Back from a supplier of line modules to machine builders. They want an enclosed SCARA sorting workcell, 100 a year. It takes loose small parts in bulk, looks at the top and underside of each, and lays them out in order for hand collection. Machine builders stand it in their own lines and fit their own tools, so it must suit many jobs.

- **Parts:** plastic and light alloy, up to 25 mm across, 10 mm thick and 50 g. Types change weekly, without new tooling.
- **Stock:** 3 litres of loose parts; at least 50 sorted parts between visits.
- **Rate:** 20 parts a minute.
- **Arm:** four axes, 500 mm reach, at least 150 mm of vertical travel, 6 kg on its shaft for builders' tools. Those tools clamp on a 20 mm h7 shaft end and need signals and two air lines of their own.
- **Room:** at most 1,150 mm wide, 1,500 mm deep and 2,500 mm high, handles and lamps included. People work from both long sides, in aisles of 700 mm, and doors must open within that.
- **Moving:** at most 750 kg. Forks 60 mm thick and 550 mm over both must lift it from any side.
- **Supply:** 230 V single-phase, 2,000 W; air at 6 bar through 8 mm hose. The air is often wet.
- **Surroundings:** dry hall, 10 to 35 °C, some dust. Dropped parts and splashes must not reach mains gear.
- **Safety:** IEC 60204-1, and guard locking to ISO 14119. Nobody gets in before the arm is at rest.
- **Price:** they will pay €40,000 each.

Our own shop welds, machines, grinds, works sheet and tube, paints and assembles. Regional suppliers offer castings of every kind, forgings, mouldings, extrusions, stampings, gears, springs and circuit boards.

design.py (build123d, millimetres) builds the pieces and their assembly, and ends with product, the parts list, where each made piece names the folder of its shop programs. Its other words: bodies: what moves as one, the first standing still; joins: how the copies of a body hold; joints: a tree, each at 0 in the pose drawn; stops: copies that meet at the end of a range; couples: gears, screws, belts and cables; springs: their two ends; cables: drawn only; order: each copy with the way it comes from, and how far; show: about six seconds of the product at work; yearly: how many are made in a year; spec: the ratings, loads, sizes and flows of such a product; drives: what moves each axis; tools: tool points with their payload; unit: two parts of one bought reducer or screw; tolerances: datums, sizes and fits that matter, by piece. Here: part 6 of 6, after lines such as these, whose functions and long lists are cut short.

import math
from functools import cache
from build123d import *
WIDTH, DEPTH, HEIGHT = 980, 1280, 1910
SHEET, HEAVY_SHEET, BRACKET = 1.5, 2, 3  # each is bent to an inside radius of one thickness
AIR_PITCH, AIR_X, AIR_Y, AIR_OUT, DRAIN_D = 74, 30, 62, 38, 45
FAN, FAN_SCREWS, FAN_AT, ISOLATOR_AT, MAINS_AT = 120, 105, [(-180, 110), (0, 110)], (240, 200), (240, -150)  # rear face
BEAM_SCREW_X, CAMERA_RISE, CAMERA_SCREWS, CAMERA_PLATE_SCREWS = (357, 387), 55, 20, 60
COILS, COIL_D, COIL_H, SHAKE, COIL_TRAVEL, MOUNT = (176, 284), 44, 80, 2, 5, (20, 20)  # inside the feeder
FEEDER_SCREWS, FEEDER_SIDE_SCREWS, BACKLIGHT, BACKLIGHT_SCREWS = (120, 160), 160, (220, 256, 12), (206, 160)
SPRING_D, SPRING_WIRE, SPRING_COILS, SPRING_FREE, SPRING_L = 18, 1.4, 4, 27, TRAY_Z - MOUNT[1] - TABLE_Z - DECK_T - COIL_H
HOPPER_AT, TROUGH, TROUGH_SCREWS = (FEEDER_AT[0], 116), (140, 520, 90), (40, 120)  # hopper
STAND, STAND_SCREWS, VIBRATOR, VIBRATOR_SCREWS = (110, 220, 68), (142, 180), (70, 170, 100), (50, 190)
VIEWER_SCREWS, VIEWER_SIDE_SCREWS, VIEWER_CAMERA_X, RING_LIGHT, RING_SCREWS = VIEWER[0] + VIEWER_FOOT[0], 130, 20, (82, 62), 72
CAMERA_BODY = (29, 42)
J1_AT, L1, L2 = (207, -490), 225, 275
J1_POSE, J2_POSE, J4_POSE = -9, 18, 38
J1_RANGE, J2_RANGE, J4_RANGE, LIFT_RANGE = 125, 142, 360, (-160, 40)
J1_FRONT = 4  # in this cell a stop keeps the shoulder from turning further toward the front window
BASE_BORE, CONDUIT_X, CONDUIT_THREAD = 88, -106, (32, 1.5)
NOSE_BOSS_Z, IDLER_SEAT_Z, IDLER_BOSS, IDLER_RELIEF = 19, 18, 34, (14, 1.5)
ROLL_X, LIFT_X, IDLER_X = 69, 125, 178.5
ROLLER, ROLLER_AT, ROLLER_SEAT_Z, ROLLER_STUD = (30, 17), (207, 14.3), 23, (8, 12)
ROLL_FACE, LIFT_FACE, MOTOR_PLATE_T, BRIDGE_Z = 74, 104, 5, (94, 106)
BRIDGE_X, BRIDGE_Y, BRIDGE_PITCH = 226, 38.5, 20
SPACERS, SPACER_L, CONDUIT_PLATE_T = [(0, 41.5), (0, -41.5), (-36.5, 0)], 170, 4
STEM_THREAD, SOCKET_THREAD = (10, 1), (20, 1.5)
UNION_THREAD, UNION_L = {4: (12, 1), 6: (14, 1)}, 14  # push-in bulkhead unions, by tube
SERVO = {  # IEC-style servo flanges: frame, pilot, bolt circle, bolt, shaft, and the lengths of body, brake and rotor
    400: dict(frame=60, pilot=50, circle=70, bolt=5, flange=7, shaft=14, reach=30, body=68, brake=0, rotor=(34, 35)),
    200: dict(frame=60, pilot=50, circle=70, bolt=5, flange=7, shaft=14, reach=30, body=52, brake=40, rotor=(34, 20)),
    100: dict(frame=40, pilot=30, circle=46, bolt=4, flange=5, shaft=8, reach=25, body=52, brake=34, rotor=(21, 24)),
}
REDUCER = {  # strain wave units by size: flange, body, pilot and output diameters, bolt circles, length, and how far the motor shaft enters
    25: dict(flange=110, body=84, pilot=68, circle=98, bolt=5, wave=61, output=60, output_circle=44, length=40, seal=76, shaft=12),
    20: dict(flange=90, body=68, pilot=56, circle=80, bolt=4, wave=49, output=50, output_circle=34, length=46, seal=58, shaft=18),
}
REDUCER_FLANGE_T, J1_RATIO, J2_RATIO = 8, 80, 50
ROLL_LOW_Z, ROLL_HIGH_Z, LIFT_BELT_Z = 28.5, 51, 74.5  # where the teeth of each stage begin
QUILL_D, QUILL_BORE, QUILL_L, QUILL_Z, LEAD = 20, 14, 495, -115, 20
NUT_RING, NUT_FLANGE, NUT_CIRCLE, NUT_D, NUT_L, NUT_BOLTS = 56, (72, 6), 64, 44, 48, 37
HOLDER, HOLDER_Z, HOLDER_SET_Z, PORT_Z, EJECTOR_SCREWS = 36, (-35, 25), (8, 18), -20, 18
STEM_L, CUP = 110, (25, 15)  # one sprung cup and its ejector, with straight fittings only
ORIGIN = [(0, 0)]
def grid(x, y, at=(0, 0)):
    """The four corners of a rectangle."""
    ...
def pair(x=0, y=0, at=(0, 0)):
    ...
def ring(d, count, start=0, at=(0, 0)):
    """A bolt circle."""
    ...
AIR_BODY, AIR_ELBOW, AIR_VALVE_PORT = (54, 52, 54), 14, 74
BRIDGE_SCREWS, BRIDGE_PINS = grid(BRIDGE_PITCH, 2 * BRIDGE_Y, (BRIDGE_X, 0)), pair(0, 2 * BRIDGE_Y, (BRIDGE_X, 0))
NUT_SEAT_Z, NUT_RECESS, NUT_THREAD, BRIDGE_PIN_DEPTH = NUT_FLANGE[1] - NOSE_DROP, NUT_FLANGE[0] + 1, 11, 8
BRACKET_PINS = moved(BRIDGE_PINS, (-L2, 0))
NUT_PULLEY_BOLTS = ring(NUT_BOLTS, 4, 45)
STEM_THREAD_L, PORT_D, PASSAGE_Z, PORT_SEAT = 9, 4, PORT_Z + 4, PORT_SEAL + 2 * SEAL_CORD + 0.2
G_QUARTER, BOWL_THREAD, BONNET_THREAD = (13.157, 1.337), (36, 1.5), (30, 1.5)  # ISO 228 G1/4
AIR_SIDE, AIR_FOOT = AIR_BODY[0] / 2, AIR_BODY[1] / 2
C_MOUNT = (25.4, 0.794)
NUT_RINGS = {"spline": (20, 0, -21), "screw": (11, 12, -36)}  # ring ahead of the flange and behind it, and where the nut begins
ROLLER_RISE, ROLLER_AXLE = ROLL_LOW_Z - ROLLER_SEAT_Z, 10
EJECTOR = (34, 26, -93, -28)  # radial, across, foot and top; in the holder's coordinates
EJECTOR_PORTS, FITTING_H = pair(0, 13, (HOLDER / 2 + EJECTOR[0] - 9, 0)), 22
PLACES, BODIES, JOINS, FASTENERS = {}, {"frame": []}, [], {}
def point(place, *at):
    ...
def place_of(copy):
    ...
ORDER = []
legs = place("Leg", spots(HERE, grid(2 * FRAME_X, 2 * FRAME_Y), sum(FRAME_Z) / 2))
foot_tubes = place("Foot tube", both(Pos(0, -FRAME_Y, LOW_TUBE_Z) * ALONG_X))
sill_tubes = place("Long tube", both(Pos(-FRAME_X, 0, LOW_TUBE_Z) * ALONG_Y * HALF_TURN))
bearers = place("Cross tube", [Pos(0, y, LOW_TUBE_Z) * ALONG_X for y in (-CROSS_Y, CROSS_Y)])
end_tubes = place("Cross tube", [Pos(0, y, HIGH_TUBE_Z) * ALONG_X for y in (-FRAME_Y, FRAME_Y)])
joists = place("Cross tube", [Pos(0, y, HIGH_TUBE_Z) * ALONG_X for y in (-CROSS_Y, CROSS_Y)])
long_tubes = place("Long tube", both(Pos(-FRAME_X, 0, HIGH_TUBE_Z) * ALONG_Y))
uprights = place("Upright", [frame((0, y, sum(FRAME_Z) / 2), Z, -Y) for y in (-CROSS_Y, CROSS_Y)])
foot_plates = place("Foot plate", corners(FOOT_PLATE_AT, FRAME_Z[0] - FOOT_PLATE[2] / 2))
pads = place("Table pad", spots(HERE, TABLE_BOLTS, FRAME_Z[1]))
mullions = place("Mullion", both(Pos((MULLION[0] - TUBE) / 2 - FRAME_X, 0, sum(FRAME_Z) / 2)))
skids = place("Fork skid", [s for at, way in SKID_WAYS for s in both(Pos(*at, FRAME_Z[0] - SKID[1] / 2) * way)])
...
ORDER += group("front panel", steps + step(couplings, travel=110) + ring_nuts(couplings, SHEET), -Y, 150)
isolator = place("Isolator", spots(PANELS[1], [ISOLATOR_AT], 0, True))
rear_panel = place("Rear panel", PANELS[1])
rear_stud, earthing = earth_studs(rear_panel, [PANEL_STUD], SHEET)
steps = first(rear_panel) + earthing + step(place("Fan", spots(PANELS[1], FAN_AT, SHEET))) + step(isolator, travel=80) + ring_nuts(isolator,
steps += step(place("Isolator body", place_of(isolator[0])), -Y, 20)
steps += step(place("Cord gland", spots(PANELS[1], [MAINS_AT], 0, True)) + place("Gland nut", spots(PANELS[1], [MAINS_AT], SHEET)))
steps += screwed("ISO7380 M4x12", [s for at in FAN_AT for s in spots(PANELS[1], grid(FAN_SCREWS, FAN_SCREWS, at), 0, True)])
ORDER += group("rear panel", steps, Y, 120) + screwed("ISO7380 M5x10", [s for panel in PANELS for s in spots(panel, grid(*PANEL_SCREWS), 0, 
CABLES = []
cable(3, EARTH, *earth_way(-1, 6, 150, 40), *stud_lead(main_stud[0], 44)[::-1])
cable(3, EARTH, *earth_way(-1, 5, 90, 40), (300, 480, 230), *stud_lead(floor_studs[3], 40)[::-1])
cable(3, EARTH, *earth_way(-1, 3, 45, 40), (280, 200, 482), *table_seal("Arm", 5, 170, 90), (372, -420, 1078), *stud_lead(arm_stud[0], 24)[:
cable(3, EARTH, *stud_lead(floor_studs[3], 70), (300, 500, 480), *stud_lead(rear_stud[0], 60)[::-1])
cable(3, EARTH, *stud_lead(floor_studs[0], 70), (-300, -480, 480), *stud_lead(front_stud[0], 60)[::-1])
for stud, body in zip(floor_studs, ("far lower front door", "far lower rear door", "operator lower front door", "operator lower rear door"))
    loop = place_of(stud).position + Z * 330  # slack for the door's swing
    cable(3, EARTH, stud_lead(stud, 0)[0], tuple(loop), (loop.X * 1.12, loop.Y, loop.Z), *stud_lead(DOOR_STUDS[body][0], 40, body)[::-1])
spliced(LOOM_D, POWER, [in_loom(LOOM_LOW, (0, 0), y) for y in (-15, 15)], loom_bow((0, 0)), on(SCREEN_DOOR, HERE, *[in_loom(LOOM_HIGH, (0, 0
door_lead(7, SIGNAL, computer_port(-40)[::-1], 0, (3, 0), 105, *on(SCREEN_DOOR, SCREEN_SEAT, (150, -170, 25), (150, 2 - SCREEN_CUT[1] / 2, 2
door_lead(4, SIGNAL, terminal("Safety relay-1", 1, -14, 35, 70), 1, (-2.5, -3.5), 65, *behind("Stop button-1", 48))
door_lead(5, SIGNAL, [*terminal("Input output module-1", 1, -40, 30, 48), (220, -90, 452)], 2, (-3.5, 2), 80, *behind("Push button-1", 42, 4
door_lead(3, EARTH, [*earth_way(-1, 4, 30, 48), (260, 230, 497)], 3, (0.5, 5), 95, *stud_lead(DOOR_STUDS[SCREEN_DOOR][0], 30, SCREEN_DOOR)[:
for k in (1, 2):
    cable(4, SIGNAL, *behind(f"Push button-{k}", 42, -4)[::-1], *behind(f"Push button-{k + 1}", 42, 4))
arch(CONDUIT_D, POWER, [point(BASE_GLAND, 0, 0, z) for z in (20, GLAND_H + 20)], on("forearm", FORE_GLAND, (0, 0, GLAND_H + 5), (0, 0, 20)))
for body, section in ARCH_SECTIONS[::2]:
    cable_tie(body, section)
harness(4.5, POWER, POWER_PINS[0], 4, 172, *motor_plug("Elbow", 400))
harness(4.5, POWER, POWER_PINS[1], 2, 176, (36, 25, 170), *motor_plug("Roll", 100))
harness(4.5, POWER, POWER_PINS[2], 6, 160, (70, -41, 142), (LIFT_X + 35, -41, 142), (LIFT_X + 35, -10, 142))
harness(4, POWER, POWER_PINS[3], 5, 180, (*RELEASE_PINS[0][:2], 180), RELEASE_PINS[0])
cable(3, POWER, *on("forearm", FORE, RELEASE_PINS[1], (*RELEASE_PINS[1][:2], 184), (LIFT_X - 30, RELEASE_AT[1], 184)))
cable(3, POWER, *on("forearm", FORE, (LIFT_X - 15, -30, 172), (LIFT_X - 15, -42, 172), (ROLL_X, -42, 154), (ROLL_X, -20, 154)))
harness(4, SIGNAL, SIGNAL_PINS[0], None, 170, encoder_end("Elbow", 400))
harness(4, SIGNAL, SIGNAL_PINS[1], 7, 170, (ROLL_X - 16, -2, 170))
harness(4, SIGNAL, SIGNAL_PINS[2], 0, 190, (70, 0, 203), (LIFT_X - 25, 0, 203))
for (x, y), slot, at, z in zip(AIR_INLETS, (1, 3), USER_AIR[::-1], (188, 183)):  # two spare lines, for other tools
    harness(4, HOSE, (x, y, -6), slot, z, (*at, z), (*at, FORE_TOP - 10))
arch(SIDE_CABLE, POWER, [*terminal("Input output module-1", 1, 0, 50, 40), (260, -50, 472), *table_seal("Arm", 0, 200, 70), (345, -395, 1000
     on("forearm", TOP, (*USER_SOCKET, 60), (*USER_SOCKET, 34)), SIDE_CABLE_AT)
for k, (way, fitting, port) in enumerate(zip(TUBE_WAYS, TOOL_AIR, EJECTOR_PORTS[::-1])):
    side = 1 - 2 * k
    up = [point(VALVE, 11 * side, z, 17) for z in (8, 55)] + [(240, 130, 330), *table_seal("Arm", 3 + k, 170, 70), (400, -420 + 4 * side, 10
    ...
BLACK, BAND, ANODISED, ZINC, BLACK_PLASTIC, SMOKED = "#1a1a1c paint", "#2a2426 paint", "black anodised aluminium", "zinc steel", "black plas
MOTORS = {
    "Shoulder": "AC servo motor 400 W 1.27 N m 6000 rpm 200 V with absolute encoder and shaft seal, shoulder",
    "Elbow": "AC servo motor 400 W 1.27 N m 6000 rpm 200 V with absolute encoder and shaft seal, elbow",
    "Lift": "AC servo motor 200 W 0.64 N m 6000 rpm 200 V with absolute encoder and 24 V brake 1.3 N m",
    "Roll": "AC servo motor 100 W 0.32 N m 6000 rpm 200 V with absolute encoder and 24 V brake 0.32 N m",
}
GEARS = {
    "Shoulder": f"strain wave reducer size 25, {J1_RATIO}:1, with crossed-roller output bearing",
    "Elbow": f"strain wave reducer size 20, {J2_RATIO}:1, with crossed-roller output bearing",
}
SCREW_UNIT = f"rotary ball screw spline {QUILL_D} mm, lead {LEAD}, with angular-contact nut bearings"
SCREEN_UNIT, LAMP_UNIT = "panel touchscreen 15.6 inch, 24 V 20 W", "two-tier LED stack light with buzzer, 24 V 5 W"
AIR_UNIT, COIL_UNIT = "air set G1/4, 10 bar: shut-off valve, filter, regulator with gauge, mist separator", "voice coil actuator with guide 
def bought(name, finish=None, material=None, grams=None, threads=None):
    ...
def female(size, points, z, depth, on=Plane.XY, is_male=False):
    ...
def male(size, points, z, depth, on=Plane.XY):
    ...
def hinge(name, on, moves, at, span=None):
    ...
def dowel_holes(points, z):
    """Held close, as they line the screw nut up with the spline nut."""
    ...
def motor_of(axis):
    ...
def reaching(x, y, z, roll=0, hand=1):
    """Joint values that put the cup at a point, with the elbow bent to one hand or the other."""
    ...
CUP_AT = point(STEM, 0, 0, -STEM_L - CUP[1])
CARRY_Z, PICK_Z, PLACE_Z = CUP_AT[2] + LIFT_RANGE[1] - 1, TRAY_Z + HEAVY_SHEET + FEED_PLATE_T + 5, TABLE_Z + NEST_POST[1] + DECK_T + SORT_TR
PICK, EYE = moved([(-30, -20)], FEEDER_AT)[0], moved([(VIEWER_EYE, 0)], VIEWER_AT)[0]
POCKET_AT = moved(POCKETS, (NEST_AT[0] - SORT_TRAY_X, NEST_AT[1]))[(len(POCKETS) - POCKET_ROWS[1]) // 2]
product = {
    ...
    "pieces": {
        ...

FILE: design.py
        "Port grommet": bought("rubber cable grommet 22", "black rubber", "rubber EPDM", 3),
        "Small grommet": bought("rubber grommet 14", "black rubber", "rubber EPDM", 1),
        "Tube grommet": bought("rubber grommet 9", "black rubber", "rubber EPDM", 0.5),
        "Stack light": bought(LAMP_UNIT, "#e6dfd2 plastic", "ABS", 300),
        "Green lamp": bought(LAMP_UNIT, "#0b8a3c plastic", "PC", 50),
        "Amber lamp": bought(LAMP_UNIT, "#ff7410 plastic", "PC", 50),
        "Lamp ring": bought(LAMP_UNIT, "#e6dfd2 plastic", "ABS", 10),
        "Fan": bought("fan 120 x 38 with finger guard, 24 V 6 W", BLACK_PLASTIC, "PBT", 300, female(4, grid(FAN_SCREWS, FAN_SCREWS), 0, 14)),
        "Air regulator": bought(AIR_UNIT, "#9aa0a2 paint", "aluminium", 450, female(5, pair(AIR_PITCH), SHEET - AIR_OUT, 12) + female(BONNET_THREAD, ORIGIN, AIR_FOOT, -8, Plane.XZ)
                                + male(G_QUARTER, ORIGIN, AIR_PITCH - AIR_SIDE, 9, Plane.YZ) + male(G_QUARTER, ORIGIN, AIR_SIDE - AIR_PITCH, -9, Plane.YZ)),
        "Regulator knob": bought(AIR_UNIT, BLACK_PLASTIC, "acetal (POM)", 60, male(BONNET_THREAD, ORIGIN, AIR_FOOT, -7, Plane.XZ)),
        "Air filter": bought(AIR_UNIT, "#35699b paint", "aluminium", 220, female(BOWL_THREAD, ORIGIN, AIR_FOOT, -8, Plane.XZ)
                             + female(G_QUARTER, ORIGIN, AIR_SIDE, -10, Plane.YZ) + female(G_QUARTER, ORIGIN, -AIR_SIDE, 10, Plane.YZ)),
        "Filter bowl": bought(AIR_UNIT, "#b9b8a4 paint", "aluminium", 90, male(BOWL_THREAD, ORIGIN, AIR_FOOT, -7, Plane.XZ)),
        "Shut-off valve": bought(AIR_UNIT, "#1f9cc0 paint", "aluminium", 150, male(G_QUARTER, ORIGIN, 0, -9, Plane.YZ)),
        "Air elbow": bought(AIR_UNIT, "#1f9cc0 plastic", "PBT", 12, male(G_QUARTER, ORIGIN, 0, 9, Plane.YZ)),
        "DIN rail": bought("top-hat rail EN 60715 35 x 7.5", ZINC, "steel", 220),
        "Mains filter": bought("mains filter 230 V 16 A, rail clip", "#b4b6b8 paint", "PC", 500),
        "Breaker": bought("two-pole circuit breaker 230 V C16, rail clip", "white plastic", "PC", 230),
        "Contactor": bought("contactor 230 V 18 A, 24 V coil with suppressor, rail clip", "#44474c plastic", "PC", 480),
        "Power supply": bought("power supply 230 V to 24 V 20 A, rail clip", "#b4b6b8 paint", "PC", 1500),
        "Safety relay": bought("two-channel safety relay 24 V with manual reset, four instant and four delayed contacts 6 A, rail clip", "#e8c020 plastic", "PC", 400),
        "Feeder driver": bought("five-channel feeder driver 24 V 100 W with Ethernet, rail clip", "#2c3036 plastic", "PC", 600),
        "Light controller": bought("two-channel light controller 24 V 30 W with Ethernet, rail clip", "#2c3036 plastic", "PC", 300),
        "Earth terminal": bought("protective earth terminal row 4 mm2, 16 ways, rail clip", "#9bb82a plastic", "PC", 160),
        "Terminal block": bought("terminal block row 4 mm2, 32 A, with a fuse of 1 to 6.3 A in each 24 V branch, rail clip", "#9a9c9e plastic", "PC", 250),
        "Input output module": bought("fieldbus module 24 V, 16 inputs and 16 outputs, rail clip", "#5b6670 plastic", "PC", 300),
        "Network switch": bought("eight-port PoE network switch 24 V, rail clip", "#2c3036 plastic", "PC", 480),
        "Solenoid valve": bought("twin solenoid valve, one 3/2 and one 2/2, normally closed, 24 V 2 x 1.5 W", "aluminium", "aluminium", 180),
        "Arm controller": bought("four-axis robot controller with servo drives, dynamic braking of lift and roll when off, brake output, safe stop and safe zone monitoring, 230 V 1500 W", "#8e9296 paint", "steel", 10500),
        "Vision computer": bought("fanless vision computer 24 V 60 W", ANODISED, "aluminium", 3200),
        "Camera": bought("GigE camera 5 MP, 2/3 inch sensor, C-mount, PoE 3 W", ANODISED, "aluminium", 80, female(C_MOUNT, ORIGIN, CAMERA_BODY[1] / 2, -5) + female(3, pair(CAMERA_SCREWS), -CAMERA_BODY[0] / 2, 5, Plane.XZ)),
        "Lens": bought("C-mount lens 16 mm", ANODISED, "aluminium", 60, male(C_MOUNT, ORIGIN, 0, -4)),
        "Mirror lens": bought("C-mount lens 16 mm with right-angle mirror", ANODISED, "aluminium", 140, male(C_MOUNT, ORIGIN, 0, -4)),
        "Ring light": bought("LED ring light with diffuser, 24 V 5 W", "#d9dccf plastic", "aluminium", 120, female(3, pair(RING_SCREWS), SHEET, 7.5)),
        "Backlight": bought("LED backlight panel 24 V 15 W", "white plastic", "aluminium", 850, female(4, grid(*BACKLIGHT_SCREWS), 0, 9)),
        "Voice coil": bought(COIL_UNIT, "steel", "steel", 600, female(6, ORIGIN, 0, 9)),
        "Voice coil rod": bought(COIL_UNIT, "copper", "steel", 120, female(5, ORIGIN, COIL_H + SPRING_L, -12)),
        "Vibrator": bought("linear vibrator 24 V 15 W", "#70747a paint", "cast iron", 4200, female(4, grid(*TROUGH_SCREWS), VIBRATOR[2], -10)),
        "Shoulder stator": bought(MOTORS["Shoulder"], "#3a3c40 paint", "aluminium", 780),
        "Shoulder rotor": bought(MOTORS["Shoulder"], "steel", "steel", 260, female(5, ORIGIN, SERVO[400]["reach"], -12)),
        "Shoulder encoder": bought(MOTORS["Shoulder"], BLACK_PLASTIC, "PBT", 60),
        "Shoulder reducer": bought(GEARS["Shoulder"], "blackened steel", "steel", 750),
        "Shoulder output bearing": bought(GEARS["Shoulder"], "chrome", "steel", 28),
        "Shoulder flexspline": bought(GEARS["Shoulder"], "steel", "steel", 520, female(6, ring(REDUCER[25]["output_circle"], 8), REDUCER[25]["length"], -14)),
        "Shoulder wave generator": bought(GEARS["Shoulder"], "steel", "steel", 200),
        "Elbow stator": bought(MOTORS["Elbow"], "#3a3c40 paint", "aluminium", 780),
        "Elbow rotor": bought(MOTORS["Elbow"], "steel", "steel", 260, female(5, ORIGIN, SERVO[400]["reach"], -12)),
        "Elbow encoder": bought(MOTORS["Elbow"], BLACK_PLASTIC, "PBT", 60),
        "Elbow reducer": bought(GEARS["Elbow"], "blackened steel", "steel", 500),
        "Elbow output bearing": bought(GEARS["Elbow"], "chrome", "steel", 24),
        "Elbow flexspline": bought(GEARS["Elbow"], "steel", "steel", 330, female(6, ring(REDUCER[20]["output_circle"], 8), REDUCER[20]["length"], -14)),
        "Elbow wave generator": bought(GEARS["Elbow"], "steel", "steel", 120),
        "Lift stator": bought(MOTORS["Lift"], "#3a3c40 paint", "aluminium", 550),
        "Lift rotor": bought(MOTORS["Lift"], "steel", "steel", 190, female(5, ORIGIN, SERVO[200]["reach"], -12)),
        "Lift encoder": bought(MOTORS["Lift"], BLACK_PLASTIC, "PBT", 60),
        "Lift brake": bought(MOTORS["Lift"], "#6a6d72 paint", "steel", 550),
        "Roll stator": bought(MOTORS["Roll"], "#3a3c40 paint", "aluminium", 290),
        "Roll rotor": bought(MOTORS["Roll"], "steel", "steel", 80),
        "Roll encoder": bought(MOTORS["Roll"], BLACK_PLASTIC, "PBT", 30),
        "Roll brake": bought(MOTORS["Roll"], "#6a6d72 paint", "steel", 210),
        "Screw spline shaft": bought(SCREW_UNIT, "steel", "steel", 600),
        "Screw nut": bought(SCREW_UNIT, "steel", "steel", 400, female(4, NUT_PULLEY_BOLTS, NUT_RINGS["screw"][2] + NUT_L, -11)),
        "Screw nut bearing": bought(SCREW_UNIT, "steel", "steel", 260),
        "Spline nut": bought(SCREW_UNIT, "blackened steel", "steel", 400, female(4, NUT_PULLEY_BOLTS, NUT_RINGS["spline"][2] + NUT_L, -11)),
        "Spline nut bearing": bought(SCREW_UNIT, "blackened steel", "steel", 240),
        "Stop collar": bought("clamp collar 20 x 38 x 12 with its M4 screw", "blackened steel", "steel", 70),
        "Lift buffer": bought("urethane buffer tube 36 x 23", "#c89a3c plastic", "TPU", 40),
        "Stop buffer": bought("urethane sleeve 22 x 15.5 x 10, Shore A 90", "#d8d4c4 plastic", "TPU", 2),
        "Elbow stop buffer": bought("urethane sleeve 19 x 12.5 x 8, Shore A 90", "#d8d4c4 plastic", "TPU", 1.5),
        "Roll motor belt": bought("timing belt HTD 380-5M-9", "black rubber", "rubber CR", 14),
        "Roll output belt": bought("timing belt HTD 355-5M-15", "black rubber", "rubber CR", 21),
        "Lift belt": bought("timing belt HTD 450-5M-15", "black rubber", "rubber CR", 27),
        "Bearing inner ring": bought("BEARING 607"),
        "Bearing outer ring": bought("BEARING 607"),
        "Hexagon spacer": bought("hexagon spacer M5 x 170, male and female", ZINC, "steel", 72, male(5, ORIGIN, 0, -8) + female(5, ORIGIN, SPACER_L, -12)),
        "Conduit gland": bought("swivel conduit gland M32x1.5 for 36 mm conduit", BLACK_PLASTIC, "PA6", 35, male(CONDUIT_THREAD, ORIGIN, 0, -10)),
        "Tool air union": bought("push-in bulkhead union M14x1 for 6 mm tube", "chrome", "brass", 22, male(UNION_THREAD[6], ORIGIN, 0, -UNION_L)),
        "User air union": bought("push-in bulkhead union M12x1 for 4 mm tube", "chrome", "brass", 16, male(UNION_THREAD[4], ORIGIN, 0, -UNION_L)),
        "User socket": bought("keyed user socket, 26 poles, 24 V, with cap", BLACK_PLASTIC, "PA6", 30, male(SOCKET_THREAD, ORIGIN, 0, -9)),
        "Ejector": bought("vacuum ejector with check valve, blow-off port and silencer, -85 kPa", "#d6d4b8 plastic", "PBT", 70, female(5, EJECTOR_PORTS, EJECTOR[3], -5)),
        "Push-in fitting": bought("push-in fitting M5 for 6 mm tube, with its seal", "chrome", "brass", 5, male(5, ORIGIN, 0, -4)),
        "Level compensator": bought("sprung level compensator M10x1 to M5, with sealant on its thread", "steel", "steel", 110, male(STEM_THREAD, ORIGIN, 0, STEM_THREAD_L - 2) + female(5, ORIGIN, -STEM_L, 7)),
        "Suction cup": bought(f"suction cup {CUP[0]} mm, M5", "black rubber", "rubber NBR", 4, male(5, ORIGIN, 0, 5)),

        **{name: {"bought": kind} for name, kind in FASTENERS.items()},
    },
    "bodies": BODIES,
    "joins": JOINS,
    "joints": [
        # The controller's safe zone keeps the forearm over the table and clear of the mullions, and slows each axis before its stop.
        hinge("shoulder", "frame", "inner arm", ARM, [-J1_RANGE - J1_POSE, J1_FRONT - J1_POSE]),
        hinge("elbow", "inner arm", "forearm", FORE, [-J2_RANGE - J2_POSE, J2_RANGE - J2_POSE]),
        hinge("roll", "forearm", "spline nut", QUILL, [-J4_RANGE, J4_RANGE]),
        {"name": "lift", "type": "slide", "on": "spline nut", "moves": "tool shaft", "at": point(QUILL, 0, 0, 0), "axis": [0, 0, 1], "range": list(LIFT_RANGE)},
        hinge("shoulder rotor", "frame", "shoulder rotor", J1_MOTOR),
        hinge("elbow rotor", "forearm", "elbow rotor", J2_MOTOR),
        hinge("screw nut", "forearm", "screw nut", SCREW_NUT),
        hinge("lift rotor", "forearm", "lift rotor", FORE * Pos(LIFT_X, 0, LIFT_FACE)),
        hinge("intermediate shaft", "forearm", "intermediate shaft", IDLER_AXIS * Pos(0, 0, ROLL_HIGH_Z)),
        hinge("roll rotor", "forearm", "roll rotor", FORE * Pos(ROLL_X, 0, ROLL_FACE)),
        hinge("tension roller", "forearm", "tension roller", ROLLER_SEAT * Pos(0, 0, ROLLER_RISE + ROLLER[1] / 2)),
        {"name": "shake", "type": "slide", "on": "frame", "moves": "feeder tray", "at": point(FEED_TRAY, 0, 0, 0), "axis": [0, 0, 1], "range": [-SHAKE, SHAKE]},
        *DOOR_JOINTS,
    ],
    "stops": DOOR_STOPS,
    "couples": [
        {"follows": "shoulder rotor", "drive": "shoulder", "ratio": -J1_RATIO, "between": ["Shoulder wave generator-1", "Shoulder flexspline-1"], "unit": True},
        {"follows": "elbow rotor", "drive": "elbow", "ratio": J2_RATIO, "between": ["Elbow wave generator-1", "Elbow flexspline-1"], "unit": True},
        {"follows": "screw nut", "drive": "lift", "ratio": -360 / LEAD, "between": ["Screw nut-1", "Screw spline shaft-1"], "unit": True},
        {"follows": "lift rotor", "drive": "screw nut", "between": ["Lift pulley-1", "Screw pulley-1"], "belt": "Lift belt-1"},
        {"follows": "intermediate shaft", "drive": "roll", "between": ["Pinion-1", "Spline pulley-1"], "belt": "Roll output belt-1"},
        {"follows": "roll rotor", "drive": "intermediate shaft", "between": ["Pinion-2", "Idler pulley-1"], "belt": "Roll motor belt-1"},
    ],
    "drives": [
        {"joint": "shoulder", "by": motor_of("Shoulder"), "rated": 63, "peak": 137, "speed": 420},  # the reducer takes 5600 rpm
        {"joint": "elbow", "by": motor_of("Elbow"), "rated": 33, "peak": 73, "speed": 720},
        {"joint": "lift", "by": motor_of("Lift"), "rated": 250, "peak": 600, "speed": 1100, "brake": True, "with": "roll"},
        {"joint": "roll", "by": motor_of("Roll"), "rated": 3, "peak": 8, "speed": 2000, "brake": True},
        {"joint": "shake", "by": ["Voice coil-1", "Voice coil rod-1"], "rated": 100, "peak": 100, "speed": 300},
    ],
    # The payload is the most that the arm's shaft bears. At the ejector's -85 kPa the cup holds 42 N, twice the arm's rated load of 2 kg;
    # parts with a flat of under 25 take a smaller cup in the same thread.
    "tools": [{"on": "Screw spline shaft-1", "at": point(TOOL, 0, 0, 0), "payload_kg": 6}],
    "springs": [{"copy": s, "from": ["frame", point(place_of(s), 0, 0, 0)], "to": ["feeder tray", point(place_of(s), 0, 0, SPRING_L)]} for s in feeder_springs],
    # Supply rails
    #   230 V 16 A, in 1.5 mm2: cord, isolator, breaker and filter; from there to the power supply, to the controller's logic, and through both
    #   contactors to its drives (1500 W).
    #   Earth: from the cord to the earth terminal, and from there by a wire each to filter, power supply, controller, arm base, table,
    #   backplate, screen door and welded frame; from the frame's studs to both end panels and the lower doors.
    #   The motors are earthed by a core of their cables, and the upper frame by its feet, which are left bare like their seats on the table.
    #   200 V three-phase from the controller's four drives: shoulder and elbow 2.8 A (8.5 A peak), lift 1.6 A (4.9 A), roll 0.9 A (2.8 A).
    #   24 V 0.7 A through a delayed contact of the safety relay and the controller's brake output to the lift and roll brakes;
    #   24 V 0.7 A past the relay, by a spare core of the arm's power cable, to the release button, which frees both brakes while it is held;
    #   5 V 0.6 A to the four encoders, backed at 3.6 V by the battery board.
    #   24 V 20 A from the power supply, in 4 mm2 to the terminal block and on by its fuses: computer 2.5 A and through it the screen 0.9 A, lights 0.9 A, fans 0.5 A,
    #   output board 0.4 A, network switch with both cameras 0.5 A, safety relay with contactors, locks and input output module 1.3 A,
    #   and through the relay's contacts the feeder driver 4 A and the brakes.
    # Drivers and inputs
    #   Motors and brakes: the controller, by the black arm cable, the power socket and the conduit. Encoders: by the grey one and the smaller socket.
    #   Voice coils and vibrator: the feeder driver. Backlight and ring light: the light controller.
    #   The network switch joins the computer to controller, input output module, feeder driver, light controller and both cameras.
    #   Valves, lamps and buzzer: the output board, switched by the input output module, which also reads the three push buttons.
    # Stop circuit (IEC 60204-1, category 1)
    #   The stop button and the four guard locks lie in series on the safety relay's two channels; a door request opens them too.
    #   At once the relay opens the controller's safe stop input, the feeder driver's supply and the valves' lead; the arm brakes in 0.3 s.
    #   After 0.5 s it drops both contactors and the brakes' supply, and only then feeds the solenoids that release the upper doors.
    #   The input output module reads the relay, and passes it the reset button and the door request. The mains gear lies behind the keyed lower doors.
    #   Without power, a triangular key through each upper pull turns its lock's auxiliary release, which also opens both channels.
    "cables": CABLES,
    "tolerances": {
        "Nut bracket": {"general": "ISO 2768-mK", "datums": [[-50, 0, 0], [NUT_RING / 2, 0, 6]], "features": dowel_holes(BRACKET_PINS[:1], 6)},
        "Forearm chassis": {"general": "ISO 2768-mK", "datums": [[BRIDGE_X + 5, BRIDGE_Y, BRIDGE_Z[0]], [L2 + NUT_RING / 2, 0, NOSE_BOSS_Z / 2]],
                            "features": dowel_holes(BRIDGE_PINS, BRIDGE_Z[0] - BRIDGE_PIN_DEPTH / 2)},
    },
    "order": ORDER,
    "show": [
        {"move": {**reaching(*CUP_AT[:2], CARRY_Z), "shake": SHAKE}, "seconds": 0.3},
        {"move": {**reaching(*PICK, CARRY_Z, 180), "shake": -SHAKE}, "seconds": 0.9},
        {"move": {**reaching(*PICK, PICK_Z, 180), "shake": 0}, "seconds": 0.4},
        {"move": reaching(*PICK, CARRY_Z, 180), "seconds": 0.4},
        {"move": reaching(*EYE, CARRY_Z), "seconds": 0.9},
        {"move": reaching(*POCKET_AT, CARRY_Z, -180, -1), "seconds": 1.2},
        {"move": reaching(*POCKET_AT, PLACE_Z + 2, -180, -1), "seconds": 0.4},
        {"move": reaching(*POCKET_AT, CARRY_Z, -180, -1), "seconds": 0.4},
        {"move": reaching(*CUP_AT[:2], CARRY_Z), "seconds": 1.1},
        {"move": reaching(*CUP_AT), "seconds": 0.3},
    ],
    "spec": {"size": [WIDTH, DEPTH, None], "grams": 650000, "volts": 230, "watts": 2000, "flows": [
        {"of": "air", "bar": 6, "in": point(AIR_SET, AIR_PITCH + AIR_SIDE + AIR_VALVE_PORT, 0, -12), "out": point(AIR_SET, -AIR_PITCH - AIR_SIDE - AIR_ELBOW, 0, -18), "bore": 6},
        {"of": "air", "bar": -0.85, "in": point(STEM, 0, 0, -STEM_L - 4), "out": point(TOOL, HOLDER / 2 + 1, 0, PORT_Z), "bore": 2},
    ]},
}
